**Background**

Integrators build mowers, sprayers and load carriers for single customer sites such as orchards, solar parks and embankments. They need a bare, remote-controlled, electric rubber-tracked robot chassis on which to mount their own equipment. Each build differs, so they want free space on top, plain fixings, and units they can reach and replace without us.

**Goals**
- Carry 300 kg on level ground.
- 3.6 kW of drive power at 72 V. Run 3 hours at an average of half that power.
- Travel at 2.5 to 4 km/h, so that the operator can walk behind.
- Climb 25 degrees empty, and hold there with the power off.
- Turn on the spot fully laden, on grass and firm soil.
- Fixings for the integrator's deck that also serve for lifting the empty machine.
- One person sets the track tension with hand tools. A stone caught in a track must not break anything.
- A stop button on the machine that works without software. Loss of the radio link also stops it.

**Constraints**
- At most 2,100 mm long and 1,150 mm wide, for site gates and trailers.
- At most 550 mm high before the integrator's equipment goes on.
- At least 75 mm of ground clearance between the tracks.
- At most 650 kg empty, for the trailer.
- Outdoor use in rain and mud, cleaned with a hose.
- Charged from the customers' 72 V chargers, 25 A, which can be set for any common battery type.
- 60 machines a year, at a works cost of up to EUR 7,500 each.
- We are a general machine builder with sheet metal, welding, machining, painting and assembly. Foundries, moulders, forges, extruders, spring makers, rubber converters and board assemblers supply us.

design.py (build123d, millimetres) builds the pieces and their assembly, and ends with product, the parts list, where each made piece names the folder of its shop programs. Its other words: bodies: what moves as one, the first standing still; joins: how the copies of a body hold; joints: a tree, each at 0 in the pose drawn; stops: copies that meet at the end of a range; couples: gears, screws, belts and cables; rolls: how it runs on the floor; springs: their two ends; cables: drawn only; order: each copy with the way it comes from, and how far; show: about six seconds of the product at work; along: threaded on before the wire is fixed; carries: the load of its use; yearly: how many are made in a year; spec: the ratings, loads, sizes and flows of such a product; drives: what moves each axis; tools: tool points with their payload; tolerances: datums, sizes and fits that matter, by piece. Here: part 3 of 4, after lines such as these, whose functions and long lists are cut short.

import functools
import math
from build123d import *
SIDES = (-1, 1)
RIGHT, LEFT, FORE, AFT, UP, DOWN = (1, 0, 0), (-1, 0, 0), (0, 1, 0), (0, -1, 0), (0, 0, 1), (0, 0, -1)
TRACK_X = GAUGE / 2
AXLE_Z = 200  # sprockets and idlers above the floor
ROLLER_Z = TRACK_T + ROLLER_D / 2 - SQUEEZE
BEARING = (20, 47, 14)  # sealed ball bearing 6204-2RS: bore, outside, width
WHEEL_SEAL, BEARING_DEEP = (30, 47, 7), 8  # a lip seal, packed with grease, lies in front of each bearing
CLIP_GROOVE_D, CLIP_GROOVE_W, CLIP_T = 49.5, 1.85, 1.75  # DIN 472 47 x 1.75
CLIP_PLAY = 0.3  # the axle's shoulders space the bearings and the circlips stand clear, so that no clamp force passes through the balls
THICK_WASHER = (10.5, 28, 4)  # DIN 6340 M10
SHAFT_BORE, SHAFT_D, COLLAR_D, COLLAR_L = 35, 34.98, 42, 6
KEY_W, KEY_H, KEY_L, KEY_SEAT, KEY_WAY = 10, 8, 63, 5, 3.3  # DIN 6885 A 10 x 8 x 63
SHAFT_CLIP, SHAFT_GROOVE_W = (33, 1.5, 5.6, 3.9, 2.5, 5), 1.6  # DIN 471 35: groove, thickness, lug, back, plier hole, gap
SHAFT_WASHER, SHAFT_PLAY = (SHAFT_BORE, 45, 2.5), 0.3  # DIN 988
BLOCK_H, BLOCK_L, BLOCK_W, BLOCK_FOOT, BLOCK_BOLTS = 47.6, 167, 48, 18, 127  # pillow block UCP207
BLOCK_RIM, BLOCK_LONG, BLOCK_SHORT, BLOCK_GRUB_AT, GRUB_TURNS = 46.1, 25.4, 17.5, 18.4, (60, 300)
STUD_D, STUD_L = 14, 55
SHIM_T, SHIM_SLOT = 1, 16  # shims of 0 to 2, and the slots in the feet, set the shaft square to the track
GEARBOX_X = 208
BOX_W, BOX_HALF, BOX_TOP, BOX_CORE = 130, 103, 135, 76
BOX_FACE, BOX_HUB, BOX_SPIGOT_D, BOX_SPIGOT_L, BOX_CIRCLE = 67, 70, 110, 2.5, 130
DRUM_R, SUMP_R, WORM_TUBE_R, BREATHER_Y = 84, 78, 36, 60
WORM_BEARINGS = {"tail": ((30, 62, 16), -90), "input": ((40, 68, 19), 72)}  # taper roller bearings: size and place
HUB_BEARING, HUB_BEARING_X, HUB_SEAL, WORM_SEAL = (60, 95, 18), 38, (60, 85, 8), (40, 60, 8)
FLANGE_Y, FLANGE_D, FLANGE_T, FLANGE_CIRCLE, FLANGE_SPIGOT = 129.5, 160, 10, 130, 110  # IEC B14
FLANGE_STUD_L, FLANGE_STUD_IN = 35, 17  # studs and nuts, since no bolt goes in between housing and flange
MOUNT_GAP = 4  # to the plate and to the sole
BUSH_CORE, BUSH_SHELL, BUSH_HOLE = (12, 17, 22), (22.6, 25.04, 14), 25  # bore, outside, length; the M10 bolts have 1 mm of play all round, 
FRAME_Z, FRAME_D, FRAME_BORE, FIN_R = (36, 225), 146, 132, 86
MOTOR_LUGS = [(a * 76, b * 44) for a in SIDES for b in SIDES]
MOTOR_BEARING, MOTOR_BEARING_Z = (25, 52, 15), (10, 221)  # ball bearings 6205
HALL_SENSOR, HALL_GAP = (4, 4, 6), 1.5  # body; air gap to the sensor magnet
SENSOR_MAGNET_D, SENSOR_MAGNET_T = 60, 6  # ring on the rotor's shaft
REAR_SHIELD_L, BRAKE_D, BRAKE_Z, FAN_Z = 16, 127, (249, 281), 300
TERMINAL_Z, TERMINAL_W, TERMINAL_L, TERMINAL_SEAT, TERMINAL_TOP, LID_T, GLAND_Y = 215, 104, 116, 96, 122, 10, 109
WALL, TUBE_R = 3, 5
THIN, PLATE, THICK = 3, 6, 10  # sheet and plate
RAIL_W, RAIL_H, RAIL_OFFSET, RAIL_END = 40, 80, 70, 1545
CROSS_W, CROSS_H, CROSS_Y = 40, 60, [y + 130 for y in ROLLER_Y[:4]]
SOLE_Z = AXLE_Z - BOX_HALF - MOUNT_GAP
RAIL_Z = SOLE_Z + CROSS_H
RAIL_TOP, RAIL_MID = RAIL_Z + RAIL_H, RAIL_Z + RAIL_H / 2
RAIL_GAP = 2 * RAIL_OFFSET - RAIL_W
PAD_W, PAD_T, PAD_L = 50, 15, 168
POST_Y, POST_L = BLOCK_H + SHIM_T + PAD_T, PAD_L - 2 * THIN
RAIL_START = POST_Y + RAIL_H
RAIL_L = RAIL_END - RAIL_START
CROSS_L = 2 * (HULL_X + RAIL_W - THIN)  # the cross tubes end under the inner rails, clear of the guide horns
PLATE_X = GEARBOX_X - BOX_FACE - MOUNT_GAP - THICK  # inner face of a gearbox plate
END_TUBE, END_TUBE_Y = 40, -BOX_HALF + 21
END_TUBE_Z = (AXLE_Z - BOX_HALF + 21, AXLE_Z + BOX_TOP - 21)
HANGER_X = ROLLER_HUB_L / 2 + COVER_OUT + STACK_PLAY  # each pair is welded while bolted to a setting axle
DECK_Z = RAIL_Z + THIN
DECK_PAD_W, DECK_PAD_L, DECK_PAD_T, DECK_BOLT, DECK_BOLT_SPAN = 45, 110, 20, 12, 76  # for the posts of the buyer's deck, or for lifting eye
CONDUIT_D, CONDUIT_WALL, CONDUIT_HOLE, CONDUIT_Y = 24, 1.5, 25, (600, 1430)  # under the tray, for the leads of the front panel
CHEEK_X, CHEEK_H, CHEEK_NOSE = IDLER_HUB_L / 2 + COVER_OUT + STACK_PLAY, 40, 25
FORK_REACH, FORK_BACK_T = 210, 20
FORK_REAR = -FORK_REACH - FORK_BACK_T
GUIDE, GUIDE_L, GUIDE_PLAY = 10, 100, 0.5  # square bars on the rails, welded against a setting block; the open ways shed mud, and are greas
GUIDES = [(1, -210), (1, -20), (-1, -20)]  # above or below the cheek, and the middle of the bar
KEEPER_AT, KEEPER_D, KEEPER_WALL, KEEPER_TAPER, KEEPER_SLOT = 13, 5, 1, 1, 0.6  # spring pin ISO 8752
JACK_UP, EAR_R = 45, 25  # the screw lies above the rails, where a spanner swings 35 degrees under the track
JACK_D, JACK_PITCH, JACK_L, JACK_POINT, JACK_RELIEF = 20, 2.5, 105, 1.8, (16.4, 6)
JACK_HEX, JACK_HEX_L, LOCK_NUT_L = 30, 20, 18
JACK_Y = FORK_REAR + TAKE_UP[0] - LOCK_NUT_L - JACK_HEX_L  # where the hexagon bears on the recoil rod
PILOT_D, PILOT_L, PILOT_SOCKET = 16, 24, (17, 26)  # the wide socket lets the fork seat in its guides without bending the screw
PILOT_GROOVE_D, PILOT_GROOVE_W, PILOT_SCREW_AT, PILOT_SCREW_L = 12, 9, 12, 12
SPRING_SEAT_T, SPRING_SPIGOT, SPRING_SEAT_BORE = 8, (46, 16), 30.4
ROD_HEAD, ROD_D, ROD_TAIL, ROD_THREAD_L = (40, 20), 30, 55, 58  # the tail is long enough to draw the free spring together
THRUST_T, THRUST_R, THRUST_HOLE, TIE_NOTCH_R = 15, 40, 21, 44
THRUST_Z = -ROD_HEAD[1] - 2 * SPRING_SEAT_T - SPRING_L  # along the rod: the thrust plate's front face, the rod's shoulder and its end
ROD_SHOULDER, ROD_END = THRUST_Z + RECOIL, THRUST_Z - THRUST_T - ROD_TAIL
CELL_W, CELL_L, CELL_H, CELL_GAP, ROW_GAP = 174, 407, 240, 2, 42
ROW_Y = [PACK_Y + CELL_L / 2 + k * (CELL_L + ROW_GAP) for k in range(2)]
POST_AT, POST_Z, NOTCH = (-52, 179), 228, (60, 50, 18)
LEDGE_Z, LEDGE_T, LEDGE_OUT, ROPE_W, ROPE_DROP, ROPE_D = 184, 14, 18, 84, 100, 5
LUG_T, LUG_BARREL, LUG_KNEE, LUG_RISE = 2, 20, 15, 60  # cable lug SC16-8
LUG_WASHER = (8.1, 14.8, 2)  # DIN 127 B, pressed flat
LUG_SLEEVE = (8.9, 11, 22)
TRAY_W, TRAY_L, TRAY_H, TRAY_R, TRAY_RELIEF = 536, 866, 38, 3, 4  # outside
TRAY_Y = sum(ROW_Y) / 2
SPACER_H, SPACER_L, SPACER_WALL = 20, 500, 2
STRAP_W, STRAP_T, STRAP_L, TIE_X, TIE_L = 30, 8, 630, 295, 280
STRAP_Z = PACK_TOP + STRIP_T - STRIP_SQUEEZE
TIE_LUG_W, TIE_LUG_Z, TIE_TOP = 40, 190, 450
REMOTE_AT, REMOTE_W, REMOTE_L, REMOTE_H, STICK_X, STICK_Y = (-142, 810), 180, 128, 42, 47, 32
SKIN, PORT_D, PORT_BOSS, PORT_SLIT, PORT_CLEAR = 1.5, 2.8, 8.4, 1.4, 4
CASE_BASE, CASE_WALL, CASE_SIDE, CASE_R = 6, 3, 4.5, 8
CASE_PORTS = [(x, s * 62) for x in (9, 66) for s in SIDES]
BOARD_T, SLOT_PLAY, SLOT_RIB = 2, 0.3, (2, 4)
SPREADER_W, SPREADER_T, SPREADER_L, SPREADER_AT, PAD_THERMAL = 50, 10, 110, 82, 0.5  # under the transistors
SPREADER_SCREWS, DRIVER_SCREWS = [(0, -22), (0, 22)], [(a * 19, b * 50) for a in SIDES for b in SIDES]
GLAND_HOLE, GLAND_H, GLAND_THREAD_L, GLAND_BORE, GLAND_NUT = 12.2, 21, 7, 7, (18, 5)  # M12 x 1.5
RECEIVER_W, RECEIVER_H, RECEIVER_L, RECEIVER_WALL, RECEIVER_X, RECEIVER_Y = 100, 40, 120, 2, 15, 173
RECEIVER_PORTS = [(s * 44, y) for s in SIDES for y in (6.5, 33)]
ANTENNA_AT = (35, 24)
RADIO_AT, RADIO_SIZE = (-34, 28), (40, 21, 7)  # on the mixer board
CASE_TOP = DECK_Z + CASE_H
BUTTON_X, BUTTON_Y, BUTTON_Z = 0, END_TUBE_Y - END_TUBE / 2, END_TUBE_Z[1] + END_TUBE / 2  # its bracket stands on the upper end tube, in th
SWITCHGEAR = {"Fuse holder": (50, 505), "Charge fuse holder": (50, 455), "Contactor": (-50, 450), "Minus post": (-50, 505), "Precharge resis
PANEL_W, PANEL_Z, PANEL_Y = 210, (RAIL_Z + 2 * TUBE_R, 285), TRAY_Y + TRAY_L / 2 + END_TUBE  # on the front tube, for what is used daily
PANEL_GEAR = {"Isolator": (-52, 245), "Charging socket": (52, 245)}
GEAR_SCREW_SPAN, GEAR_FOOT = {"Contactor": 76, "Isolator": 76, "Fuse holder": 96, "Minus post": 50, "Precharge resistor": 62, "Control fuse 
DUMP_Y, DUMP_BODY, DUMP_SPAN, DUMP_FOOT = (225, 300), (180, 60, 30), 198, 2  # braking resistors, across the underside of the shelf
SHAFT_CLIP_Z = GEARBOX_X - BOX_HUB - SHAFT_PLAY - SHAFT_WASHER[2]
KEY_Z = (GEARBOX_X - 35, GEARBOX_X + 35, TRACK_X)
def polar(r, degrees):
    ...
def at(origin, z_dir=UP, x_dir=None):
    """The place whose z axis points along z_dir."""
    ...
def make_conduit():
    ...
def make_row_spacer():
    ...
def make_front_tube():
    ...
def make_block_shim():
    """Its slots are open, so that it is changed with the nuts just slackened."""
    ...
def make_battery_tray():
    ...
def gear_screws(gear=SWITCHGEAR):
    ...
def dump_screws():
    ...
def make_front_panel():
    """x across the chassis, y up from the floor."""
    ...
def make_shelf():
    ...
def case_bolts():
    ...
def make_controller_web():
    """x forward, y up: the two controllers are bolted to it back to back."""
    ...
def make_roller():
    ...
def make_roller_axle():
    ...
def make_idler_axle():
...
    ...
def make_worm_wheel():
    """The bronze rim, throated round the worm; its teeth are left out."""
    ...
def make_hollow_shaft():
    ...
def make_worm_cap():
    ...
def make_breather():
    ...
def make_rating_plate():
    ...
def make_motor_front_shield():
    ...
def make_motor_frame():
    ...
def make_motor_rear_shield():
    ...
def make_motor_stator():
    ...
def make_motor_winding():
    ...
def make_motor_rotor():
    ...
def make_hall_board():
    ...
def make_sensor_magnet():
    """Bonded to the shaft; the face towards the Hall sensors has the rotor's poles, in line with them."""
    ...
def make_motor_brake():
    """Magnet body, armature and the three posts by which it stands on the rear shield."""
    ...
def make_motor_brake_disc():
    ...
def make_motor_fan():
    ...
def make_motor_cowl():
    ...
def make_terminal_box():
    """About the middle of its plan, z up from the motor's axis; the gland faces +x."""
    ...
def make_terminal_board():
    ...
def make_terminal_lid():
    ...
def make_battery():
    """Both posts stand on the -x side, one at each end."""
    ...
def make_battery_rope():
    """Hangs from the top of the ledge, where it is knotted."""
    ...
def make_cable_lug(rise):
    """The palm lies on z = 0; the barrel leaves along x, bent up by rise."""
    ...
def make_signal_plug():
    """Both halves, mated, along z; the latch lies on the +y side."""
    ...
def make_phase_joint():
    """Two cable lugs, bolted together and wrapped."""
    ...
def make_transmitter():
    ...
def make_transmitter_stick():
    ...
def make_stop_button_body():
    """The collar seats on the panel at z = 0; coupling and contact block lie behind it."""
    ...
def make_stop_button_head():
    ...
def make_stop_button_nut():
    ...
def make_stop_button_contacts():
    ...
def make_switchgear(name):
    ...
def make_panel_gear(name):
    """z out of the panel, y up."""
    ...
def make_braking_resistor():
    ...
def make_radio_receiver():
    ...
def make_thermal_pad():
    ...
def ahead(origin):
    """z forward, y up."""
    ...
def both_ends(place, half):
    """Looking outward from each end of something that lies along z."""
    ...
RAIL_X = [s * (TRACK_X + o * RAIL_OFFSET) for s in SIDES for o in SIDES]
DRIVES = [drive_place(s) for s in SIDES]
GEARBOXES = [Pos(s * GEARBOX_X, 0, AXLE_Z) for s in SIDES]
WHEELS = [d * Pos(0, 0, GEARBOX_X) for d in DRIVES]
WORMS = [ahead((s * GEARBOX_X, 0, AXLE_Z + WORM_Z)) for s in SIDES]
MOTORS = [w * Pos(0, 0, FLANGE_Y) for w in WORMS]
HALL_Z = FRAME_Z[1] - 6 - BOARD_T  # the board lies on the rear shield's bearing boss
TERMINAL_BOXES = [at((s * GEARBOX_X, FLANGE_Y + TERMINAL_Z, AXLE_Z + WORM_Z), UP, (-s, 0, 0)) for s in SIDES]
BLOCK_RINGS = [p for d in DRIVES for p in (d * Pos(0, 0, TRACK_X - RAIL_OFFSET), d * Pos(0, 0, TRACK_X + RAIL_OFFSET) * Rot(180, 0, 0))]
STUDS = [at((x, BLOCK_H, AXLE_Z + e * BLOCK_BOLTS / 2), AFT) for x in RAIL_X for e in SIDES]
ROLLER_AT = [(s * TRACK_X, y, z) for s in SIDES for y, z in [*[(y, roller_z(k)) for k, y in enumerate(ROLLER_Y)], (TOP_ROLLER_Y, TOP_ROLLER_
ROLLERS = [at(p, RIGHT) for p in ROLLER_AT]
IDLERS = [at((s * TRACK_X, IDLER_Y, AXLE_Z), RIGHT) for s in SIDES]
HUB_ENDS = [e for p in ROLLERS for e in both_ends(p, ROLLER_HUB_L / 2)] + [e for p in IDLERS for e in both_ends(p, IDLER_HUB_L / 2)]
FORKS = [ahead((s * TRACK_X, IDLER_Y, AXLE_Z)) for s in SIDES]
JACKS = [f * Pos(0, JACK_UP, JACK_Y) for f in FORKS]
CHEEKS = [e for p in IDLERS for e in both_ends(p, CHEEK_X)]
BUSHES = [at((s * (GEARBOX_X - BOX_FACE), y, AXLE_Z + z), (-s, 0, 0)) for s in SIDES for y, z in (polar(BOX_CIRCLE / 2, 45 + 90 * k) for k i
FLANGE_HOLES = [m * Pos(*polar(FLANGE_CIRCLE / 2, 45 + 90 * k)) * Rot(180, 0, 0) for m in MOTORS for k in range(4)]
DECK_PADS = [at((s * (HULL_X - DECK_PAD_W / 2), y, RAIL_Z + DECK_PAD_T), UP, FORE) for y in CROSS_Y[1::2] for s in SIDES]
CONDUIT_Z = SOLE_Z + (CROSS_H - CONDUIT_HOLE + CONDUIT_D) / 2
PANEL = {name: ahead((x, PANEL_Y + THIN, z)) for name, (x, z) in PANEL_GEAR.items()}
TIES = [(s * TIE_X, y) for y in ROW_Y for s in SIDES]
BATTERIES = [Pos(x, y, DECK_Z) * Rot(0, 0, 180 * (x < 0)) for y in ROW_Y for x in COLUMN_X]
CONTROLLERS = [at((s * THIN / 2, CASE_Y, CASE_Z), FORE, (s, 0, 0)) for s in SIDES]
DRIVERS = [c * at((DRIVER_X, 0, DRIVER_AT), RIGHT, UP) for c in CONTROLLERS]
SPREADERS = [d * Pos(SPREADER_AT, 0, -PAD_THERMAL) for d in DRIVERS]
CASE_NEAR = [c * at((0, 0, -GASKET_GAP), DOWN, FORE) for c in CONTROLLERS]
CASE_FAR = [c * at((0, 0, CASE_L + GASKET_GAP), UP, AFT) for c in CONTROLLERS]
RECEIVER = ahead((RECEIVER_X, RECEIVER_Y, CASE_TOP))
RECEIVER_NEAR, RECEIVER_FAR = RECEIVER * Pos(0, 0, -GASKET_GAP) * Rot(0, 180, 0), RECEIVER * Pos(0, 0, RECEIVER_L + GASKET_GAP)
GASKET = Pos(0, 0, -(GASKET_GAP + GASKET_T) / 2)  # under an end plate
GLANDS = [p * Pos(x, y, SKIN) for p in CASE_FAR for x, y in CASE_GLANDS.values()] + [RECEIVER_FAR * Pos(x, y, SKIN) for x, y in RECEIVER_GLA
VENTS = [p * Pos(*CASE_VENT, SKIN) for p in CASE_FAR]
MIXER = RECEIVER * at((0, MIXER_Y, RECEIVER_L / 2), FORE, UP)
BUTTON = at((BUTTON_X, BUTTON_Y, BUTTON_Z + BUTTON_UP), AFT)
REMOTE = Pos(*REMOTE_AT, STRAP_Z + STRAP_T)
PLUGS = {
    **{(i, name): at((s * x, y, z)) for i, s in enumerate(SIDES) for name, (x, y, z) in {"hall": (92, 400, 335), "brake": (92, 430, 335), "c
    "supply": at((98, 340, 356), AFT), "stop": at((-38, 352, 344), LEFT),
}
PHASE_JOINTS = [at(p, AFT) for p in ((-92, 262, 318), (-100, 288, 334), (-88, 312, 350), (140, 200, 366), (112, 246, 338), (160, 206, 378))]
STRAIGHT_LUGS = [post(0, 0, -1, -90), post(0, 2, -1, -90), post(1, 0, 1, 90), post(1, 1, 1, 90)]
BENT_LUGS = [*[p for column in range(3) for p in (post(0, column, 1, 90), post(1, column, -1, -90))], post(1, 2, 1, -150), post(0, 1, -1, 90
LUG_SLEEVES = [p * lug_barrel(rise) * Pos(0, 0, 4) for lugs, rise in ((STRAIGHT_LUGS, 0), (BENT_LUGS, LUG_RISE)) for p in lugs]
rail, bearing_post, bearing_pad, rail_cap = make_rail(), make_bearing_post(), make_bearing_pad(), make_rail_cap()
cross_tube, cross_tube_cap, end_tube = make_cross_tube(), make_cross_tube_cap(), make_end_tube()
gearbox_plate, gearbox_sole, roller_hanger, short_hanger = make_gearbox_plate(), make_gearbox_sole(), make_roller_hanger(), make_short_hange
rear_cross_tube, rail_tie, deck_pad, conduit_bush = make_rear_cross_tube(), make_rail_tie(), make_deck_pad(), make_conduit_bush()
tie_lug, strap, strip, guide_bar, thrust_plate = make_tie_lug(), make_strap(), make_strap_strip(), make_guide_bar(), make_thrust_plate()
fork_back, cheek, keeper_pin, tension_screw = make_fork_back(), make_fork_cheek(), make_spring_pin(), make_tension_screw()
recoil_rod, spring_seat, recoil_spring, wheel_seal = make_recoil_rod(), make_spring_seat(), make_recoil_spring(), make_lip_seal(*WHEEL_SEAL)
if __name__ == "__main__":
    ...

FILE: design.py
    bush_core, bush_rubber, bush_shell = make_ring(*BUSH_CORE), make_ring(BUSH_CORE[1], BUSH_SHELL[0], BUSH_SHELL[2]), make_ring(*BUSH_SHELL)
    roller, roller_axle, idler, idler_axle, bearing_cover = make_roller(), make_roller_axle(), make_idler(), make_idler_axle(), make_bearing_cover()
    sprocket, shaft, key, shim = make_sprocket(), make_sprocket_shaft(), make_key(), make_block_shim()
    case, end_plate, cable_plate = make_controller_case(), make_controller_end_plate(), make_controller_cable_plate()
    spreader, thermal_pad, driver_board, braking_resistor = make_heat_spreader(), make_thermal_pad(), make_driver_board(), make_braking_resistor()
    controller_gasket, receiver_gasket, gland, gland_nut, vent_plug = make_controller_gasket(), make_receiver_gasket(), make_cable_gland(), make_gland_nut(), make_vent_plug()
    signal_plug, phase_joint, lug_sleeve = make_signal_plug(), make_phase_joint(), make_ring(*LUG_SLEEVE)
    outer_6204, inner_6204, bore_circlip = make_outer_ring(*BEARING), make_inner_ring(*BEARING), make_bore_circlip()
    block, block_outer, block_inner = make_pillow_block_housing(), make_pillow_block_outer_ring(), make_pillow_block_inner_ring()
    housing, side_cover, input_flange, worm = make_gearbox_housing(), make_gearbox_cover(), make_gearbox_flange(), make_worm()
    worm_wheel, hollow_shaft, worm_cap, breather, rating_plate = make_worm_wheel(), make_hollow_shaft(), make_worm_cap(), make_breather(), make_rating_plate()
    (tail_size, tail_z), (input_size, input_z) = WORM_BEARINGS["tail"], WORM_BEARINGS["input"]
    tail_outer, tail_inner = make_taper_ring(*tail_size, "cup", -1), make_taper_ring(*tail_size, "cone", -1)
    input_outer, input_inner = make_taper_ring(*input_size, "cup", 1), make_taper_ring(*input_size, "cone", 1)
    hub_outer, hub_inner, hub_seal, worm_seal = make_outer_ring(*HUB_BEARING), make_inner_ring(*HUB_BEARING), make_lip_seal(*HUB_SEAL), make_lip_seal(*WORM_SEAL)
    front_shield, motor_frame, rear_shield, cowl = make_motor_front_shield(), make_motor_frame(), make_motor_rear_shield(), make_motor_cowl()
    stator, winding, rotor, hall_board, sensor_magnet = make_motor_stator(), make_motor_winding(), make_motor_rotor(), make_hall_board(), make_sensor_magnet()
    brake, brake_disc, fan, terminal_box, terminal_lid = make_motor_brake(), make_motor_brake_disc(), make_motor_fan(), make_terminal_box(), make_terminal_lid()
    motor_outer, motor_inner, terminal_board = make_outer_ring(*MOTOR_BEARING), make_inner_ring(*MOTOR_BEARING), make_terminal_board()
    battery, rope, straight_lug, bent_lug, stick = make_battery(), make_battery_rope(), make_cable_lug(0), make_cable_lug(LUG_RISE), make_transmitter_stick()
    axle_bolt, gearbox_bolt, post_bolt = make_hex_bolt(10, 25), make_hex_bolt(10, 40), make_hex_bolt(8, 16)
    pilot_screw, spreader_screw = make_socket_screw(8, PILOT_SCREW_L, None, 4, 0), make_countersunk_screw(4, 12, 2.5)
    shield_screw, screw_m5 = make_cap_screw(6, 25, 10, 5), make_cap_screw(5, 16, 8.5, 4)
    grub_screw, screw_m3, plate_screw = make_socket_screw(8, 6, None, 4, 0), make_pan_screw(3, 10, 5.6, 2.4), make_pan_screw(3.5, 13, 6.6, 2.9)
    stud, flange_stud, tie_rod = make_socket_screw(STUD_D, STUD_L, None, 7, 0), make_rod(8, FLANGE_STUD_L), make_rod(10, TIE_L)
    nut_m5, strap_nut, nut_m10, nut_m14, nut_m20 = make_nylon_insert_nut(5), make_nylon_insert_nut(10), make_nut(10), make_nut(14), make_nut(20)
    washer_m10, washer_m14, shaft_washer = make_ring(10.5, 20, 2), make_ring(15, 28, 2.5), make_ring(*SHAFT_WASHER)
    washer_m20, thick_washer, spring_washer = make_ring(21, 37, 3), make_ring(*THICK_WASHER), make_spring_washer()
    shaft_circlip, nut_m8, recoil_nut = make_shaft_circlip(*SHAFT_CLIP), make_nut(8), make_nylon_insert_nut(20)
    crosses = [at((0, y, SOLE_Z + CROSS_H / 2), RIGHT) for y in (RAIL_START + CROSS_W / 2, *CROSS_Y)]
    cross_ends = [at((s * CROSS_L / 2, p.position.Y, p.position.Z), (s, 0, 0), (0, s, 0)) for p in crosses for s in SIDES]
    hangers = [(z == ROLLER_Z, at((x + dx, y, z), RIGHT, AFT if z > RAIL_TOP else FORE)) for x, y, z in ROLLER_AT for dx in (HANGER_X, -HANGER_X - PLATE)]
    axle_bolts = [e for p in ROLLERS for e in both_ends(p, HANGER_X + PLATE)]
    bearings = [e * Pos(0, 0, -BEARING_DEEP - BEARING[2]) for e in HUB_ENDS]

    assembly = Compound(children=[
        *[p * cross_tube for p in crosses[2:]],  # Cross tube
        *[p * rear_cross_tube for p in crosses[:2]],  # Rear cross tube
        ahead((0, CONDUIT_Y[0], CONDUIT_Z)) * make_conduit(),  # Conduit-1
        *[at((0, y, CONDUIT_Z), way) * conduit_bush for y, way in zip(CONDUIT_Y, (AFT, FORE))],  # Conduit bush
        *[p * cross_tube_cap for p in cross_ends],  # Cross tube cap
        *[ahead((x, RAIL_START + RAIL_L / 2, RAIL_MID)) * rail for x in RAIL_X],  # Rail
        *[Pos(x, POST_Y + RAIL_H / 2, AXLE_Z) * bearing_post for x in RAIL_X],  # Bearing post
        *[at((x, BLOCK_H + SHIM_T, AXLE_Z), AFT, UP) * bearing_pad for x in RAIL_X],  # Bearing pad
        *[ahead((x, RAIL_END, RAIL_MID)) * rail_cap for x in RAIL_X],  # Rail cap
        *[at((x, POST_Y + RAIL_H / 2, AXLE_Z + POST_L / 2), UP, LEFT) * rail_cap for x in RAIL_X],  # Rail cap

        *[Pos(s * (PLATE_X + GEARBOX_X + BOX_W / 2) / 2, -BOX_HALF, SOLE_Z - PLATE) * gearbox_sole for s in SIDES],  # Gearbox sole
        *[at((x, 0, AXLE_Z), RIGHT) * gearbox_plate for x in (-PLATE_X - THICK, PLATE_X)],  # Gearbox plate
        *[at((0, END_TUBE_Y, z), way) * end_tube for z, way in zip(END_TUBE_Z, (LEFT, RIGHT))],  # End tube
        at((0, TRAY_Y + TRAY_L / 2 + END_TUBE / 2, RAIL_Z + TUBE_R + END_TUBE / 2), RIGHT) * make_front_tube(),  # Front tube-1
        ahead((0, PANEL_Y, 0)) * make_front_panel(),  # Front panel-1
        *[p * roller_hanger for long, p in hangers if long],  # Roller hanger
        *[p * short_hanger for long, p in hangers if not long],  # Short hanger
        *[ahead((s * TRACK_X, y - THICK / 2, AXLE_Z)) * rail_tie for s in SIDES for y in CROSS_Y],  # Rail tie
        *[f * Pos(s * (RAIL_GAP - GUIDE) / 2, up * ((CHEEK_H + GUIDE) / 2 + GUIDE_PLAY), z) * guide_bar for f in FORKS for s in SIDES for up, z in GUIDES],  # Guide bar
        *[f * Pos(0, 0, JACK_Y + THRUST_Z - THRUST_T) * thrust_plate for f in FORKS],  # Thrust plate
        *[p * deck_pad for p in DECK_PADS],  # Deck pad
        *[at((x, y, TIE_LUG_Z), UP, (x, 0, 0)) * tie_lug for x, y in TIES],  # Tie lug
        Pos(0, TRAY_Y, RAIL_Z) * make_battery_tray(),  # Battery tray-1
        at((0, TRAY_Y, DECK_Z + SPACER_H / 2), RIGHT) * make_row_spacer(),  # Row spacer-1
        Pos(0, 0, RAIL_Z) * make_shelf(),  # Shelf-1
        at((-THIN / 2, 0, 0), RIGHT) * make_controller_web(),  # Controller web-1
        *[f * Pos(0, 0, FORK_REAR) * fork_back for f in FORKS],  # Fork back
        *[e * cheek for e in CHEEKS],  # Fork cheek
        *[e * at((KEEPER_AT, CHEEK_H / 2, THICK / 2), FORE) * keeper_pin for e in CHEEKS],  # Keeper pin
        *[j * tension_screw for j in JACKS],  # Tension screw
        *[f * Pos(0, JACK_UP, FORK_REAR - LOCK_NUT_L) * nut_m20 for f in FORKS],  # Lock nut
        *[j * recoil_rod for j in JACKS],  # Recoil rod
        *[j * at((0, PILOT_GROOVE_D / 2 + 0.6 + PILOT_SCREW_L, -PILOT_SCREW_AT), FORE) * pilot_screw for j in JACKS],  # Pilot screw, thread lock
        *[j * p * spring_seat for j in JACKS for p in (at((0, 0, -ROD_HEAD[1]), DOWN), Pos(0, 0, THRUST_Z))],  # Spring seat
        *[j * Pos(0, 0, THRUST_Z + SPRING_SEAT_T) * recoil_spring for j in JACKS],  # Recoil spring
        *[j * at((0, 0, THRUST_Z - THRUST_T), DOWN) * washer_m20 for j in JACKS],  # Recoil washer
        *[j * at((0, 0, THRUST_Z - THRUST_T - 3), DOWN) * recoil_nut for j in JACKS],  # Recoil nut
        *[p * roller for p in ROLLERS],  # Roller
        *[p * roller_axle for p in ROLLERS],  # Roller axle
        *[p * idler for p in IDLERS],  # Idler
        *[p * Rot(0, 0, 90) * idler_axle for p in IDLERS],  # Idler axle
        *[b * Pos(0, 0, -CLIP_PLAY - CLIP_T) * bore_circlip for b in bearings],  # Bore circlip
        *[b * outer_6204 for b in bearings],  # Wheel bearing outer ring
        *[b * inner_6204 for b in bearings],  # Wheel bearing inner ring
        *[e * Pos(0, 0, -WHEEL_SEAL[2]) * wheel_seal for e in HUB_ENDS],  # Wheel seal
        *[e * bearing_cover for e in HUB_ENDS],  # Bearing cover
        *[e * thick_washer for e in axle_bolts],  # Axle washer
        *[e * Pos(0, 0, THICK_WASHER[2]) * axle_bolt for e in axle_bolts],  # Axle bolt, thread lock
        *[d * shaft for d in DRIVES],  # Sprocket shaft
        *[d * at((SHAFT_BORE / 2 - KEY_SEAT, 0, z), RIGHT, UP) * key for d in DRIVES for z in KEY_Z],  # Parallel key
        *[d * Pos(0, 0, TRACK_X) * sprocket for d in DRIVES],  # Sprocket
        *[d * Pos(0, 0, SHAFT_CLIP_Z) * shaft_washer for d in DRIVES],  # Shaft washer
        *[d * Pos(0, 0, SHAFT_CLIP_Z - SHAFT_CLIP[1]) * shaft_circlip for d in DRIVES],  # Shaft circlip
        *[at((x, BLOCK_H + SHIM_T, AXLE_Z), AFT, (0, 0, x - math.copysign(TRACK_X, x))) * shim for x in RAIL_X],  # Block shim
        *[at((x, BLOCK_H, AXLE_Z), AFT, UP) * block for x in RAIL_X],  # Pillow block housing
        *[p * block_outer for p in BLOCK_RINGS],  # Pillow block outer ring
        *[p * block_inner for p in BLOCK_RINGS],  # Pillow block inner ring
        *[p * Rot(0, 0, turn) * at((SHAFT_D / 2 + 6, 0, BLOCK_GRUB_AT), RIGHT) * grub_screw for p in BLOCK_RINGS for turn in GRUB_TURNS],  # Grub screw
        *[p * Pos(0, 0, STUD_L - SHIM_T - PAD_T + 1) * stud for p in STUDS],  # Block stud, thread lock
        *[p * Pos(0, 0, BLOCK_FOOT) * washer_m14 for p in STUDS],  # Block washer
        *[p * Pos(0, 0, BLOCK_FOOT + 2.5) * nut_m14 for p in STUDS],  # Block nut, thread lock
        *[g * housing for g in GEARBOXES],  # Gearbox housing
        *[g * side_cover for g in GEARBOXES],  # Gearbox side cover
        *[w * input_flange for w in WORMS],  # Gearbox input flange
        *[w * worm for w in WORMS],  # Worm
        *[w * worm_wheel for w in WHEELS],  # Worm wheel
        *[w * hollow_shaft for w in WHEELS],  # Hollow shaft
        *[w * Pos(0, 0, tail_z) * tail_outer for w in WORMS],  # Worm tail bearing outer ring
        *[w * Pos(0, 0, tail_z) * tail_inner for w in WORMS],  # Worm tail bearing inner ring
        *[w * Pos(0, 0, input_z) * input_outer for w in WORMS],  # Worm input bearing outer ring
        *[w * Pos(0, 0, input_z) * input_inner for w in WORMS],  # Worm input bearing inner ring
        *[e * hub_outer for w in WHEELS for e in both_ends(w, HUB_BEARING_X)],  # Output bearing outer ring
        *[e * hub_inner for w in WHEELS for e in both_ends(w, HUB_BEARING_X)],  # Output bearing inner ring
        *[e * hub_seal for w in WHEELS for e in both_ends(w, BOX_HUB - HUB_SEAL[2] - 1)],  # Output seal
        *[w * Pos(0, 0, BOX_HALF + 4) * worm_seal for w in WORMS],  # Input seal
        *[w * Pos(0, 0, -BOX_HALF) * worm_cap for w in WORMS],  # Worm cap
        *[g * Pos(0, BREATHER_Y, BOX_TOP - 3) * breather for g in GEARBOXES],  # Breather
        *[g * at((0, -DRUM_R - 12, 16), AFT) * rating_plate for g in GEARBOXES],  # Rating plate
        *[p * Pos(0, 0, FLANGE_STUD_L - FLANGE_STUD_IN) * flange_stud for p in FLANGE_HOLES],  # Flange stud, thread lock
        *[p * Pos(0, 0, FLANGE_T) * nut_m8 for p in FLANGE_HOLES],  # Flange nut, thread lock
        *[p * bush_core for p in BUSHES],  # Gearbox bush core
        *[p * Pos(0, 0, MOUNT_GAP) * bush_rubber for p in BUSHES],  # Gearbox bush rubber
        *[p * Pos(0, 0, MOUNT_GAP) * bush_shell for p in BUSHES],  # Gearbox bush shell
        *[p * Pos(0, 0, BUSH_CORE[2]) * thick_washer for p in BUSHES],  # Gearbox washer
        *[p * Pos(0, 0, BUSH_CORE[2] + THICK_WASHER[2]) * gearbox_bolt for p in BUSHES],  # Gearbox bolt, thread lock
        *[m * front_shield for m in MOTORS],  # Motor front shield
        *[m * motor_frame for m in MOTORS],  # Motor frame
        *[m * rear_shield for m in MOTORS],  # Motor rear shield
        *[m * stator for m in MOTORS],  # Motor stator
        *[m * winding for m in MOTORS],  # Motor winding
        *[m * rotor for m in MOTORS],  # Motor rotor
        *[m * Pos(0, 0, z) * motor_outer for m in MOTORS for z in MOTOR_BEARING_Z],  # Motor bearing outer ring
        *[m * Pos(0, 0, z) * motor_inner for m in MOTORS for z in MOTOR_BEARING_Z],  # Motor bearing inner ring
        *[m * Pos(0, 0, HALL_Z) * hall_board for m in MOTORS],  # Hall sensor board
        *[m * Pos(0, 0, HALL_Z - HALL_SENSOR[2] - HALL_GAP - SENSOR_MAGNET_T) * sensor_magnet for m in MOTORS],  # Motor sensor magnet
        *[m * brake for m in MOTORS],  # Motor brake
        *[m * Pos(0, 0, FRAME_Z[1] + REAR_SHIELD_L + 0.2) * brake_disc for m in MOTORS],  # Motor brake disc
        *[m * Pos(0, 0, FAN_Z) * fan for m in MOTORS],  # Motor fan
        *[m * cowl for m in MOTORS],  # Motor cowl
        *[m * Pos(x, y, FRAME_Z[0] - 10) * Rot(180, 0, 0) * shield_screw for m in MOTORS for x, y in MOTOR_LUGS],  # Motor shield screw
        *[t * terminal_box for t in TERMINAL_BOXES],  # Terminal box
        *[t * terminal_board for t in TERMINAL_BOXES],  # Motor terminal board
        *[t * Pos(0, 0, TERMINAL_TOP) * terminal_lid for t in TERMINAL_BOXES],  # Terminal lid
        Pos(-TRACK_X, 0, 0) * make_track(-1),  # Left track-1
        Pos(TRACK_X, 0, 0) * make_track(1),  # Right track-1
        *[c * case for c in CONTROLLERS],  # Controller case
        *[p * spreader for p in SPREADERS],  # Heat spreader
        *[p * Pos(0, 0, PAD_THERMAL) * thermal_pad for p in SPREADERS],  # Thermal pad
        *[d * driver_board for d in DRIVERS],  # Driver board
        *[d * Pos(SPREADER_AT + x, y, BOARD_T) * screw_m3 for d in DRIVERS for x, y in DRIVER_SCREWS],  # Board screw, thread lock
        *[p * at((x, y, -SPREADER_T - CASE_BASE), DOWN) * spreader_screw for p in SPREADERS for x, y in SPREADER_SCREWS],  # Spreader screw, thread lock
        *[p * end_plate for p in CASE_NEAR],  # Controller end plate
        *[p * cable_plate for p in CASE_FAR],  # Controller cable plate
        *[p * GASKET * controller_gasket for ends in zip(CASE_NEAR, CASE_FAR) for p in ends],  # Controller gasket
        *[p * GASKET * receiver_gasket for p in (RECEIVER_NEAR, RECEIVER_FAR)],  # Receiver gasket
        *[p * gland for p in GLANDS],  # Cable gland
        *[p * vent_plug for p in VENTS],  # Vent plug
        *[p * Pos(0, 0, -SKIN - GLAND_NUT[1]) * gland_nut for p in GLANDS + VENTS],  # Gland locknut
        RECEIVER_NEAR * Pos(*ANTENNA_AT) * make_grommet(),  # Grommet-1
        *[p * Pos(y, x, SKIN) * plate_screw for ends in zip(CASE_NEAR, CASE_FAR) for p in ends for x, y in CASE_PORTS],  # End plate screw
        *[p * Pos(x, y, SKIN) * plate_screw for p in (RECEIVER_NEAR, RECEIVER_FAR) for x, y in RECEIVER_PORTS],  # End plate screw
        *[at((THIN / 2 + SKIN, y, z), RIGHT) * screw_m5 for y, z in case_bolts()],  # Controller bolt
        *[at((-THIN / 2 - SKIN, y, z), LEFT) * nut_m5 for y, z in case_bolts()],  # Controller nut
        RECEIVER * make_receiver_case(),  # Receiver case-1
        MIXER * make_mixer_board(),  # Mixer board-1
        MIXER * Pos(*RADIO_AT, BOARD_T) * make_radio_receiver(),  # Radio receiver-1
        RECEIVER_NEAR * make_receiver_end_plate(),  # Receiver end plate-1
        RECEIVER_FAR * make_receiver_cable_plate(),  # Receiver cable plate-1
        ahead((BUTTON_X, BUTTON_Y, BUTTON_Z)) * make_button_bracket(),  # Button bracket-1
        *[Pos(x, y, z) * screw_m3 for z, screws in ((CASE_TOP + RECEIVER_WALL, receiver_screws()), (BUTTON_Z + THIN, bracket_screws())) for x, y in screws],  # Foot screw, thread lock
        BUTTON * make_stop_button_body(),  # Emergency stop button body-1
        BUTTON * make_stop_button_head(),  # Emergency stop button head-1
        BUTTON * make_stop_button_nut(),  # Emergency stop button nut-1
        BUTTON * make_stop_button_contacts(),  # Emergency stop button contacts-1
        Pos(*SWITCHGEAR["Fuse holder"], DECK_Z) * make_switchgear("Fuse holder"),  # Fuse holder-1
        PANEL["Isolator"] * make_panel_gear("Isolator"),  # Isolator-1
        Pos(*SWITCHGEAR["Contactor"], DECK_Z) * make_switchgear("Contactor"),  # Contactor-1
        Pos(*SWITCHGEAR["Minus post"], DECK_Z) * make_switchgear("Minus post"),  # Minus post-1
        Pos(*SWITCHGEAR["Precharge resistor"], DECK_Z) * make_switchgear("Precharge resistor"),  # Precharge resistor-1
        Pos(*SWITCHGEAR["Control fuse holder"], DECK_Z) * make_switchgear("Control fuse holder"),  # Control fuse holder-1
        Pos(*SWITCHGEAR["Charge fuse holder"], DECK_Z) * make_switchgear("Charge fuse holder"),  # Charge fuse holder-1
        PANEL["Charging socket"] * make_panel_gear("Charging socket"),  # Charging socket-1
        *[at((0, y, RAIL_Z), DOWN) * braking_resistor for y in DUMP_Y],  # Braking resistor
        *[Pos(x, y, DECK_Z + GEAR_FOOT) * screw_m5 for x, y in gear_screws()],  # Switchgear screw
        *[Pos(x, y, DECK_Z) * screw_m5 for x, y in dump_screws()],  # Switchgear screw
        *[at((x, PANEL_Y + THIN + GEAR_FOOT, z), FORE) * screw_m5 for x, z in gear_screws(PANEL_GEAR)],  # Switchgear screw
        *[at((x, y, RAIL_Z), DOWN) * nut_m5 for x, y in gear_screws()],  # Switchgear nut
        *[at((x, y, RAIL_Z - DUMP_FOOT), DOWN) * nut_m5 for x, y in dump_screws()],  # Switchgear nut
        *[at((x, PANEL_Y, z), AFT) * nut_m5 for x, z in gear_screws(PANEL_GEAR)],  # Switchgear nut
        *[p * signal_plug for p in PLUGS.values()],  # Signal plug
        *[p * phase_joint for p in PHASE_JOINTS],  # Phase joint
        *[b * battery for b in BATTERIES],  # Battery
        *[b * Pos(0, e * (CELL_L + LEDGE_OUT) / 2, LEDGE_Z + LEDGE_T) * rope for b in BATTERIES for e in SIDES],  # Carrying rope
        *[p * straight_lug for p in STRAIGHT_LUGS],  # Straight cable lug
        *[p * bent_lug for p in BENT_LUGS],  # Bent cable lug
        LUG_SLEEVES[0] * lug_sleeve,  # Plus lug sleeve-1
        *[p * lug_sleeve for p in LUG_SLEEVES[1:]],  # Lug sleeve
        *[p * Pos(0, 0, LUG_T) * spring_washer for p in STRAIGHT_LUGS + BENT_LUGS],  # Terminal washer
        *[p * Pos(0, 0, LUG_T + LUG_WASHER[2]) * post_bolt for p in STRAIGHT_LUGS + BENT_LUGS],  # Terminal bolt
        *[Pos(0, y, STRAP_Z) * strap for y in ROW_Y],  # Battery strap
        *[Pos(0, y, STRAP_Z) * strip for y in ROW_Y],  # Strap rubber
        *[Pos(x, y, TIE_TOP) * tie_rod for x, y in TIES],  # Tie rod
        *[Pos(x, y, z) * nut_m10 for z in (TIE_LUG_Z - HEXAGONS[10][2], TIE_LUG_Z + PLATE) for x, y in TIES],  # Tie nut
        *[Pos(x, y, STRAP_Z + STRAP_T) * washer_m10 for x, y in TIES],  # Tie washer
        *[Pos(x, y, STRAP_Z + STRAP_T + 2) * strap_nut for x, y in TIES],  # Strap nut
        REMOTE * make_transmitter(),  # Transmitter-1
        *[REMOTE * Pos(s * STICK_X, STICK_Y - 6, REMOTE_H) * stick for s in SIDES],  # Transmitter stick
    ])


# ---------------------------------------------------------------- pieces

PRIMER = "#7f6459 paint"
GEARBOX = "worm gearbox NMRV090, 30:1, 35 hollow output, IEC 90 B14 160 flange"
MOTOR = "brushless DC motor 72 V 1800 W 1650 rpm 10.4 N m with Hall sensors, winding thermistor and spring-applied brake 16 N m"
BLOCK = "pillow block ball bearing unit UCP207, 35 bore, with grease nipple"
BATTERY = "sealed lead-acid battery 6-EVF-120, 12 V 120 Ah"
STOP = "mushroom emergency stop switch for a 22 mm hole, twist release, 1 NC 10 A"
TRANSMITTER = "radio transmitter 2.4 GHz, 6 channels, hand-held"


def made(material, finish, *names):
    return {name: {"folder": name.lower().replace(" ", "_"), "material": material, "finish": finish} for name in names}


def unit(sold_as, parts):
    return {name: {"bought": sold_as, "material": material, "finish": finish, "grams": grams} for name, (material, finish, grams) in parts.items()}


def thread(d, pitch, start, way, length, male=False):
    return {"male": male, "d": d, "pitch": pitch, "from": list(start), "to": list(Vector(start) + Vector(way) * length)}


STEEL, RING = ("steel C45", "bright steel"), ("bearing steel 100Cr6", "bright steel")
SILVER, BLACK = ("aluminium A380", "#cfd2d3 paint"), ("aluminium A380", "#1b1c20 paint")
pieces = {
    **made("mild steel S235", PRIMER, "Cross tube", "Rear cross tube", "Cross tube cap", "Rail", "Bearing post", "Bearing pad", "Rail cap", "Gearbox sole", "Gearbox plate", "End tube", "Front tube", "Roller hanger", "Short hanger"),
    **made("mild steel S235", PRIMER, "Rail tie", "Guide bar", "Thrust plate", "Deck pad", "Conduit", "Front panel", "Tie lug", "Battery tray", "Row spacer", "Shelf", "Controller web", "Fork back", "Fork cheek"),
    **made("mild steel S235", "#55565a paint", "Battery strap"),
    **made("mild steel S235", "zinc steel", "Button bracket"),
    **made("galvanised steel DX51D", "zinc steel", "Block shim"),
    **made("steel C45", "zinc steel", "Tension screw", "Recoil rod", "Roller axle", "Idler axle", "Sprocket shaft"),
    **made("steel C45", "#26272a paint", "Roller"),
    **made("free-cutting steel 11SMnPb30", "zinc steel", "Bearing cover", "Spring seat"),
    **made("spring steel", "#26272a paint", "Recoil spring"),
    **made("foam", "black rubber", "Controller gasket", "Receiver gasket"),
    **made("ductile iron", "#26272a paint", "Sprocket", "Idler"),
    **made("aluminium 6063-T6", "aluminium", "Controller case", "Receiver case", "Heat spreader"),
    **made("aluminium 5052-H32", "aluminium", "Controller end plate", "Controller cable plate", "Receiver end plate", "Receiver cable plate"),
    **made("FR4", "green plastic", "Driver board", "Mixer board"),
    # Both tracks are one article, drawn as two since their lugs stand at different places; cores and cords are not drawn
    **unit("rubber track 180 x 72 x 55, steel cores and cords, left", {"Left track": ("rubber NR", "#353431 rubber", 39000)}),
    **unit("rubber track 180 x 72 x 55, steel cores and cords, right", {"Right track": ("rubber NR", "#353431 rubber", 39000)}),
    **unit(GEARBOX, {
        "Gearbox housing": (*SILVER, 4300), "Gearbox side cover": (*SILVER, 800), "Gearbox input flange": (*SILVER, 650), "Worm": ("case-hardening steel 16MnCr5", "bright steel", 1500),
        "Worm wheel": ("phosphor bronze", "bronze", 1900), "Hollow shaft": ("cast iron", "bright steel", 2400),
        "Worm tail bearing outer ring": (*RING, 130), "Worm tail bearing inner ring": (*RING, 70), "Worm input bearing outer ring": (*RING, 170), "Worm input bearing inner ring": (*RING, 100),
        "Output bearing outer ring": (*RING, 260), "Output bearing inner ring": (*RING, 150), "Output seal": ("rubber NBR", "black rubber", 30), "Input seal": ("rubber NBR", "black rubber", 18),
        "Worm cap": ("rubber NBR", "black rubber", 35), "Breather": ("aluminium 6061-T6", "aluminium", 14), "Rating plate": ("brass C260", "brass", 5)}),
    **unit(MOTOR, {
        "Motor front shield": (*BLACK, 1000), "Motor frame": (*BLACK, 2900), "Motor rear shield": (*BLACK, 450), "Motor stator": ("electrical steel M400-50A", "dark grey steel", 3400),
        "Motor winding": ("copper", "copper", 1900), "Motor rotor": (*STEEL, 3700), "Motor bearing outer ring": (*RING, 85), "Motor bearing inner ring": (*RING, 45), "Hall sensor board": ("FR4", "green plastic", 8),
        "Motor sensor magnet": ("ferrite", "dark grey plastic", 61), "Motor brake": (*STEEL, 2300), "Motor brake disc": ("bakelite", "brown plastic", 120), "Motor fan": ("PP", "black plastic", 60), "Motor cowl": ("steel DC01", "#1b1c20 paint", 550),
        "Motor shield screw": ("bolt steel 23MnB4", "blackened steel", 8), "Terminal box": (*BLACK, 230), "Motor terminal board": ("bakelite", "brown plastic", 40), "Terminal lid": (*BLACK, 140)}),
    **unit(BLOCK, {"Pillow block housing": ("cast iron", "#7d7b45 paint", 1120), "Pillow block outer ring": (*RING, 264), "Pillow block inner ring": (*RING, 216)}),
    **unit(BATTERY, {"Battery": ("ABS", "#aeb0a8 plastic", 36000), "Carrying rope": ("PP", "#2b35a8 plastic", 6)}),
    **unit(STOP, {"Emergency stop button body": ("PA6", "grey plastic", 14), "Emergency stop button head": ("PA6", "#e5404a plastic", 14), "Emergency stop button nut": ("PA6", "black plastic", 4), "Emergency stop button contacts": ("PA6", "dark grey plastic", 17)}),
    **unit(TRANSMITTER, {"Transmitter": ("ABS", "#1d1f24 plastic", 340), "Transmitter stick": ("aluminium 6061-T6", "#8e1f55 paint", 3)}),
    **unit("radio receiver 2.4 GHz, 5 V 30 mA, serial output, self-adhesive, with an outside antenna on a lead", {"Radio receiver": ("ABS", "black plastic", 7)}),
    **unit("fuse holder with fuse 125 A 150 V DC, breaking 10 kA", {"Fuse holder": ("PA6-GF30 V0", "black plastic", 120)}),
    **unit("fuse holder with cartridge fuse 30 A 150 V DC, breaking 10 kA", {"Charge fuse holder": ("PA6-GF30 V0", "black plastic", 45)}),
    **unit("battery isolator switch 96 V 150 A, enclosed, IP66", {"Isolator": ("PA6-GF30 V0", "black plastic", 210)}),
    **unit("DC contactor 96 V 150 A, coil 12 V 6 W", {"Contactor": ("PA6-GF30 V0", "black plastic", 330)}),
    **unit("insulated terminal post M8 150 A", {"Minus post": ("PA6-GF30 V0", "black plastic", 50)}),
    **unit("precharge resistor 47 ohm 50 W, aluminium clad", {"Precharge resistor": ("aluminium 6063-T6", "dark grey paint", 30)}),
    **unit("fuse holder with cartridge fuse 2 A 125 V DC", {"Control fuse holder": ("PA6-GF30 V0", "black plastic", 15)}),
    **unit("charging socket, two poles, 96 V 45 A, touch-proof, enclosed, with cap", {"Charging socket": ("PA6-GF30 V0", "black plastic", 130)}),
    **unit("braking resistor 10 ohm 300 W, aluminium clad, 215 x 60 x 30, IP65", {"Braking resistor": ("aluminium 6063-T6", "aluminium", 640)}),
    **unit("sealed in-line connector, keyed, plug and socket, up to 6 poles, 250 V 5 A", {"Signal plug": ("PA6", "white plastic", 9)}),
    **unit("two copper cable lugs SC6-6, bolted together under self-fusing tape", {"Phase joint": ("rubber", "black rubber", 20)}),
    **unit("nylon screw gland M12 x 1.5 with sealing ring, for cable of 3.5 to 7 mm, IP68", {"Cable gland": ("PA6", "black plastic", 3.9)}),
    **unit("locknut M12 x 1.5 for a cable gland, nylon", {"Gland locknut": ("PA6", "black plastic", 1)}),
    **unit("pressure equalising vent M12 x 1.5 with membrane, IP68", {"Vent plug": ("PA6", "black plastic", 2)}),
    **unit("push-in end bush for a 24 x 1.5 conduit", {"Conduit bush": ("PVC", "black plastic", 1.5)}),
    **unit("heat-shrink sleeve 12/4, glue lined, yellow", {"Plus lug sleeve": ("rubber", "#e8c92a plastic", 1)}),
    **unit("heat-shrink sleeve 12/4, glue lined, black", {"Lug sleeve": ("rubber", "black rubber", 1)}),
    **unit("rubber strip EPDM 30 x 3, self-adhesive, 520 long", {"Strap rubber": ("rubber EPDM", "black rubber", 55)}),
    **unit("rubber-metal bush 12 x 25, core 22 long, shell 14 long", {"Gearbox bush core": (*STEEL, 20), "Gearbox bush rubber": ("rubber NR", "black rubber", 3), "Gearbox bush shell": (*STEEL, 10)}),
    **unit("rotary shaft seal 30 x 47 x 7, type AS, nbr", {"Wheel seal": ("rubber NBR", "black rubber", 15.8)}),
    **unit("heavy washer DIN 6340 M10, 10.5 x 28 x 4", {"Axle washer": ("steel C45", "zinc steel", 16), "Gearbox washer": ("steel C45", "zinc steel", 16)}),
    **unit("thermal pad 110 x 50 x 0.5, 3 W/mK, insulating, die cut", {"Thermal pad": ("silicone", "grey rubber", 7)}),
    **unit("copper cable lug SC16-8", {"Straight cable lug": ("copper", "tin", 12)}),
    **unit("copper cable lug SC16-8, bent 60 degrees", {"Bent cable lug": ("copper", "tin", 12)}),
    **unit("rubber grommet, blind, for a 12 mm hole, 12 x 8, 1.5 mm panel", {"Grommet": ("rubber", "black rubber", 1)}),
    **unit("parallel key DIN6885 A 10 x 8 x 63, steel C45", {"Parallel key": (*STEEL, 38)}),
    **unit("slotted spring pin ISO 8752 5 x 40, heavy duty, 17.54 kN", {"Keeper pin": ("spring steel", "oiled spring steel", 3.7)}),
    **unit("spring lock washer M8, DIN 127 B, 8.1 x 14.8 x 2", {"Terminal washer": ("spring steel", "zinc steel", 1.6)}),
    **unit("support washer DIN 988 35 x 45 x 2.5", {"Shaft washer": ("spring steel", "bright steel", 12)}),
    **unit("shaft circlip DIN 471 35 x 1.5, groove 33 x 1.6", {"Shaft circlip": ("spring steel", "blackened spring steel", 4)}),
    **unit("bore circlip DIN 472 47 x 1.75, groove 49.5 x 1.85", {"Bore circlip": ("spring steel", "blackened spring steel", 6.5)}),

    **{name: {"bought": size} for name, size in {
        "Wheel bearing outer ring": "BEARING 6204", "Wheel bearing inner ring": "BEARING 6204", "Axle bolt, thread lock": "ISO4017 M10x25", "Gearbox bolt, thread lock": "ISO4017 M10x40",
        "Flange stud, thread lock": f"ROD M8x{FLANGE_STUD_L}", "Flange nut, thread lock": "ISO4032 M8", "Pilot screw, thread lock": f"ISO4026 M8x{PILOT_SCREW_L}", "Recoil washer": "ISO7089 M20", "Recoil nut": "ISO7040 M20",
        "Lock nut": "ISO4032 M20", "Grub screw": "ISO4026 M8x6", "Block stud, thread lock": f"ISO4026 M14x{STUD_L}", "Block washer": "ISO7089 M14", "Block nut, thread lock": "ISO4032 M14",
        "Board screw, thread lock": "ISO7045 M3x10", "Foot screw, thread lock": "ISO7045 M3x10", "Spreader screw, thread lock": "ISO10642 M4x12", "End plate screw": "TAPPING 3.5x13", "Controller bolt": "ISO4762 M5x16", "Controller nut": "ISO7040 M5",
        "Switchgear screw": "ISO4762 M5x16", "Switchgear nut": "ISO7040 M5", "Terminal bolt": "ISO4017 M8x16", "Tie rod": f"ROD M10x{TIE_L}", "Tie nut": "ISO4032 M10", "Tie washer": "ISO7089 M10", "Strap nut": "ISO7040 M10"}.items()},
}
for name in ("Grommet", "Shaft circlip", "Bore circlip"):
    pieces[name]["flexible"] = True
for name, threads in {
    "Gearbox housing": [thread(10, 1.5, p.position, RIGHT, 18) for p in side_face_holes(-1)],
    "Gearbox side cover": [thread(10, 1.5, p.position, LEFT, 18) for p in side_face_holes(1)],
    "Cable gland": [thread(12, 1.5, (0, 0, 0), DOWN, GLAND_THREAD_L, male=True)],
    "Vent plug": [thread(12, 1.5, (0, 0, 0), DOWN, GLAND_THREAD_L, male=True)],
    "Gland locknut": [thread(12, 1.5, (0, 0, 0), UP, GLAND_NUT[1])],
    "Recoil rod": [thread(JACK_D, JACK_PITCH, (0, 0, ROD_END), UP, ROD_THREAD_L, male=True), thread(8, 1.25, (0, ROD_HEAD[0] / 2, -PILOT_SCREW_AT), AFT, (ROD_HEAD[0] - PILOT_SOCKET[0]) / 2)],
    "Deck pad": [thread(DECK_BOLT, 1.75, (e * DECK_BOLT_SPAN / 2, 0, 0), DOWN, DECK_PAD_T) for e in SIDES],
    "Motor front shield": [thread(8, 1.25, (*polar(FLANGE_CIRCLE / 2, 45 + 90 * k), 0), UP, FLANGE_STUD_IN + 3) for k in range(4)],
    "Pillow block inner ring": [thread(8, 1.25, (*polar(SHAFT_BORE / 2, turn), BLOCK_GRUB_AT), (*polar(1, turn), 0), (BLOCK_RIM - SHAFT_BORE) / 2) for turn in GRUB_TURNS],
    "Battery": [thread(8, 1.25, (POST_AT[0], e * POST_AT[1], POST_Z), DOWN, 13) for e in SIDES],
    "Emergency stop button body": [thread(22, 1.5, (0, 0, -13), UP, 12.5, male=True)],
    "Emergency stop button nut": [thread(22, 1.5, (0, 0, -THIN), DOWN, 6)],
    "Tension screw": [thread(JACK_D, JACK_PITCH, (0, 0, JACK_HEX_L + JACK_RELIEF[1]), UP, JACK_L - JACK_RELIEF[1], male=True)],
    "Bearing pad": [thread(STUD_D, 2, (e * BLOCK_BOLTS / 2, 0, 0), DOWN, PAD_T) for e in SIDES],
    "Fork back": [thread(JACK_D, JACK_PITCH, (0, JACK_UP, 0), UP, FORK_BACK_T)],
}.items():
    pieces[name]["threads"] = threads

# ---------------------------------------------------------------- bodies, joints, joins and order

HANDS = ("left", "right")
PER_SIDE, PER_CASE, ON_SHELF = len(ROLLER_AT) // 2, len(CASE_GLANDS), len(gear_screws() + dump_screws())
GEARBOX_PARTS = {name: 2 if name.startswith("Output") else 1 for name, piece in pieces.items() if piece.get("bought") == GEARBOX}
MOTOR_PARTS = {name: 2 if "bearing" in name else 4 if "screw" in name else 1 for name, piece in pieces.items() if piece.get("bought") == MOTOR}
BUSH_PARTS = [name for name in pieces if name.startswith("Gearbox bush")]
BLOCK_PARTS = [name for name, piece in pieces.items() if piece.get("bought") == BLOCK]


def one(name, index=0):
    return f"{name}-{index + 1}"


def lot(name, count, index=0):
    """The index-th run of count copies."""
    return [one(name, index * count + k) for k in range(count)]


def put(copies, way=None, travel=60):
    copies = [copies] if isinstance(copies, str) else copies
    return {"put": copies, "from": list(way), "travel": travel} if way else {"put": copies}


def way_of(place, sign=1):
    return [round(sign * v, 6) for v in Plane(place).z_dir]


def hinge(name, on, point, axis, **more):
    return {"name": name, "type": "hinge", "on": on, "moves": name, "at": list(point), "axis": list(axis), **more}


def wheel_group(wheel, axle, index):
    """A roller or idler with its circlips, axle, bearings, seals and covers."""
    ends = list(zip((2 * index, 2 * index + 1), (RIGHT, LEFT)))
    steps = [put(wheel), *[put(one("Bore circlip", k), way, 25) for k, way in ends], put(axle, RIGHT, 120)]
    steps += [put([one("Wheel bearing outer ring", k), one("Wheel bearing inner ring", k)], way, 45) for k, way in ends]
    return {"group": wheel, "steps": steps + [put(one(name, k), way, 30) for name in ("Wheel seal", "Bearing cover") for k, way in ends]}


def turning_with(wheel, index):
    return [wheel, *lot("Wheel bearing outer ring", 2, index), *lot("Bore circlip", 2, index), *lot("Wheel seal", 2, index)]


bodies, joints, couples, stops, drives, springs = {"frame": []}, [], [], [], [], []
CROSS_TUBES = lot("Rear cross tube", 2) + lot("Cross tube", 3)
welds = [(one("Shelf"), other) for other in (*CROSS_TUBES[:2], one("Controller web"))] + [(one("Front tube"), one("Front panel"))]  # MIG
welds += [(one("Battery tray"), other) for other in (*CROSS_TUBES[2:], one("Row spacer"), one("Front tube"))] + [(one("Conduit"), tube) for tube in CROSS_TUBES[2:]]
welds += [(one("Cross tube cap", 2 * k + e), tube) for k, tube in enumerate(CROSS_TUBES) for e in range(2)]
for k in range(4):
    welds += [(one("Tie lug", k), one("Rail", 2 * (k % 2))), (one("Deck pad", k), one("Rail", 2 * (k % 2))), (one("Deck pad", k), one("Cross tube", 2 * (k // 2)))]
    welds += [(one("Rail", k), one("Bearing post", k)), (one("Rail", k), one("Rail cap", k)), (one("Bearing post", k), one("Bearing pad", k)), (one("Bearing post", k), one("Rail cap", 4 + k))]
joins = []
for index, (wheel, axle) in enumerate(zip(lot("Roller", 2 * PER_SIDE) + lot("Idler", 2), lot("Roller axle", 2 * PER_SIDE) + lot("Idler axle", 2))):
    joins += [[copy, seat, "press"] for name, seat in (("Wheel bearing outer ring", wheel), ("Wheel seal", wheel), ("Bearing cover", axle)) for copy in lot(name, 2, index)]
joins += [[one("Gearbox bush shell", k), one("Gearbox plate", k // 4), "press"] for k in range(8)] + [[bush, one("Conduit"), "press"] for bush in lot("Conduit bush", 2)]
LUGS = list(zip(lot("Straight cable lug", 4) + lot("Bent cable lug", 8), [one("Plus lug sleeve"), *lot("Lug sleeve", 11)]))
joins += [[*pair, "glue"] for pair in (*LUGS, *zip(lot("Strap rubber", 2), lot("Battery strap", 2)))]
joins += [[one("Radio receiver"), one("Mixer board"), "glue"], [one("Transmitter"), one("Battery strap"), "rests"], [one("Transmitter"), one("Battery"), "rests"]]

order = [
    put(CROSS_TUBES), put(lot("Cross tube cap", 10)[::2], LEFT), put(lot("Cross tube cap", 10)[1::2], RIGHT), put(one("Conduit"), FORE, 600),
    put(lot("Rail", 4)[::2], UP, 100), put(lot("Rail tie", 8), UP, 100), put(lot("Rail", 4)[1::2], UP, 100),
    put(lot("Rail cap", 4), FORE), put(lot("Bearing post", 4), AFT), put(lot("Bearing pad", 4), AFT), put(lot("Rail cap", 4, 1), UP),
    put(lot("Gearbox sole", 2), DOWN), put(lot("Gearbox plate", 2), UP, 100), put(lot("End tube", 2), AFT),
    put(lot("Roller hanger", 12), DOWN, 100), *[put(lot("Short hanger", 2, k), UP if k % 3 == 2 else DOWN) for k in range(6)],
    *[put(lot("Guide bar", 12)[k::3], UP if up > 0 else DOWN) for k, (up, _) in enumerate(GUIDES)], put(lot("Thrust plate", 2), UP, 100),
    put(lot("Deck pad", 4), UP, 100), put(lot("Tie lug", 4), UP), put(one("Front tube"), UP, 100), put(one("Front panel"), FORE),
    put(one("Battery tray"), UP, 100), put(one("Row spacer"), UP), put(one("Shelf"), UP, 200), put(one("Controller web"), UP, 200),
    put(one("Conduit bush"), AFT, 20), put(one("Conduit bush", 1), FORE, 20),
]
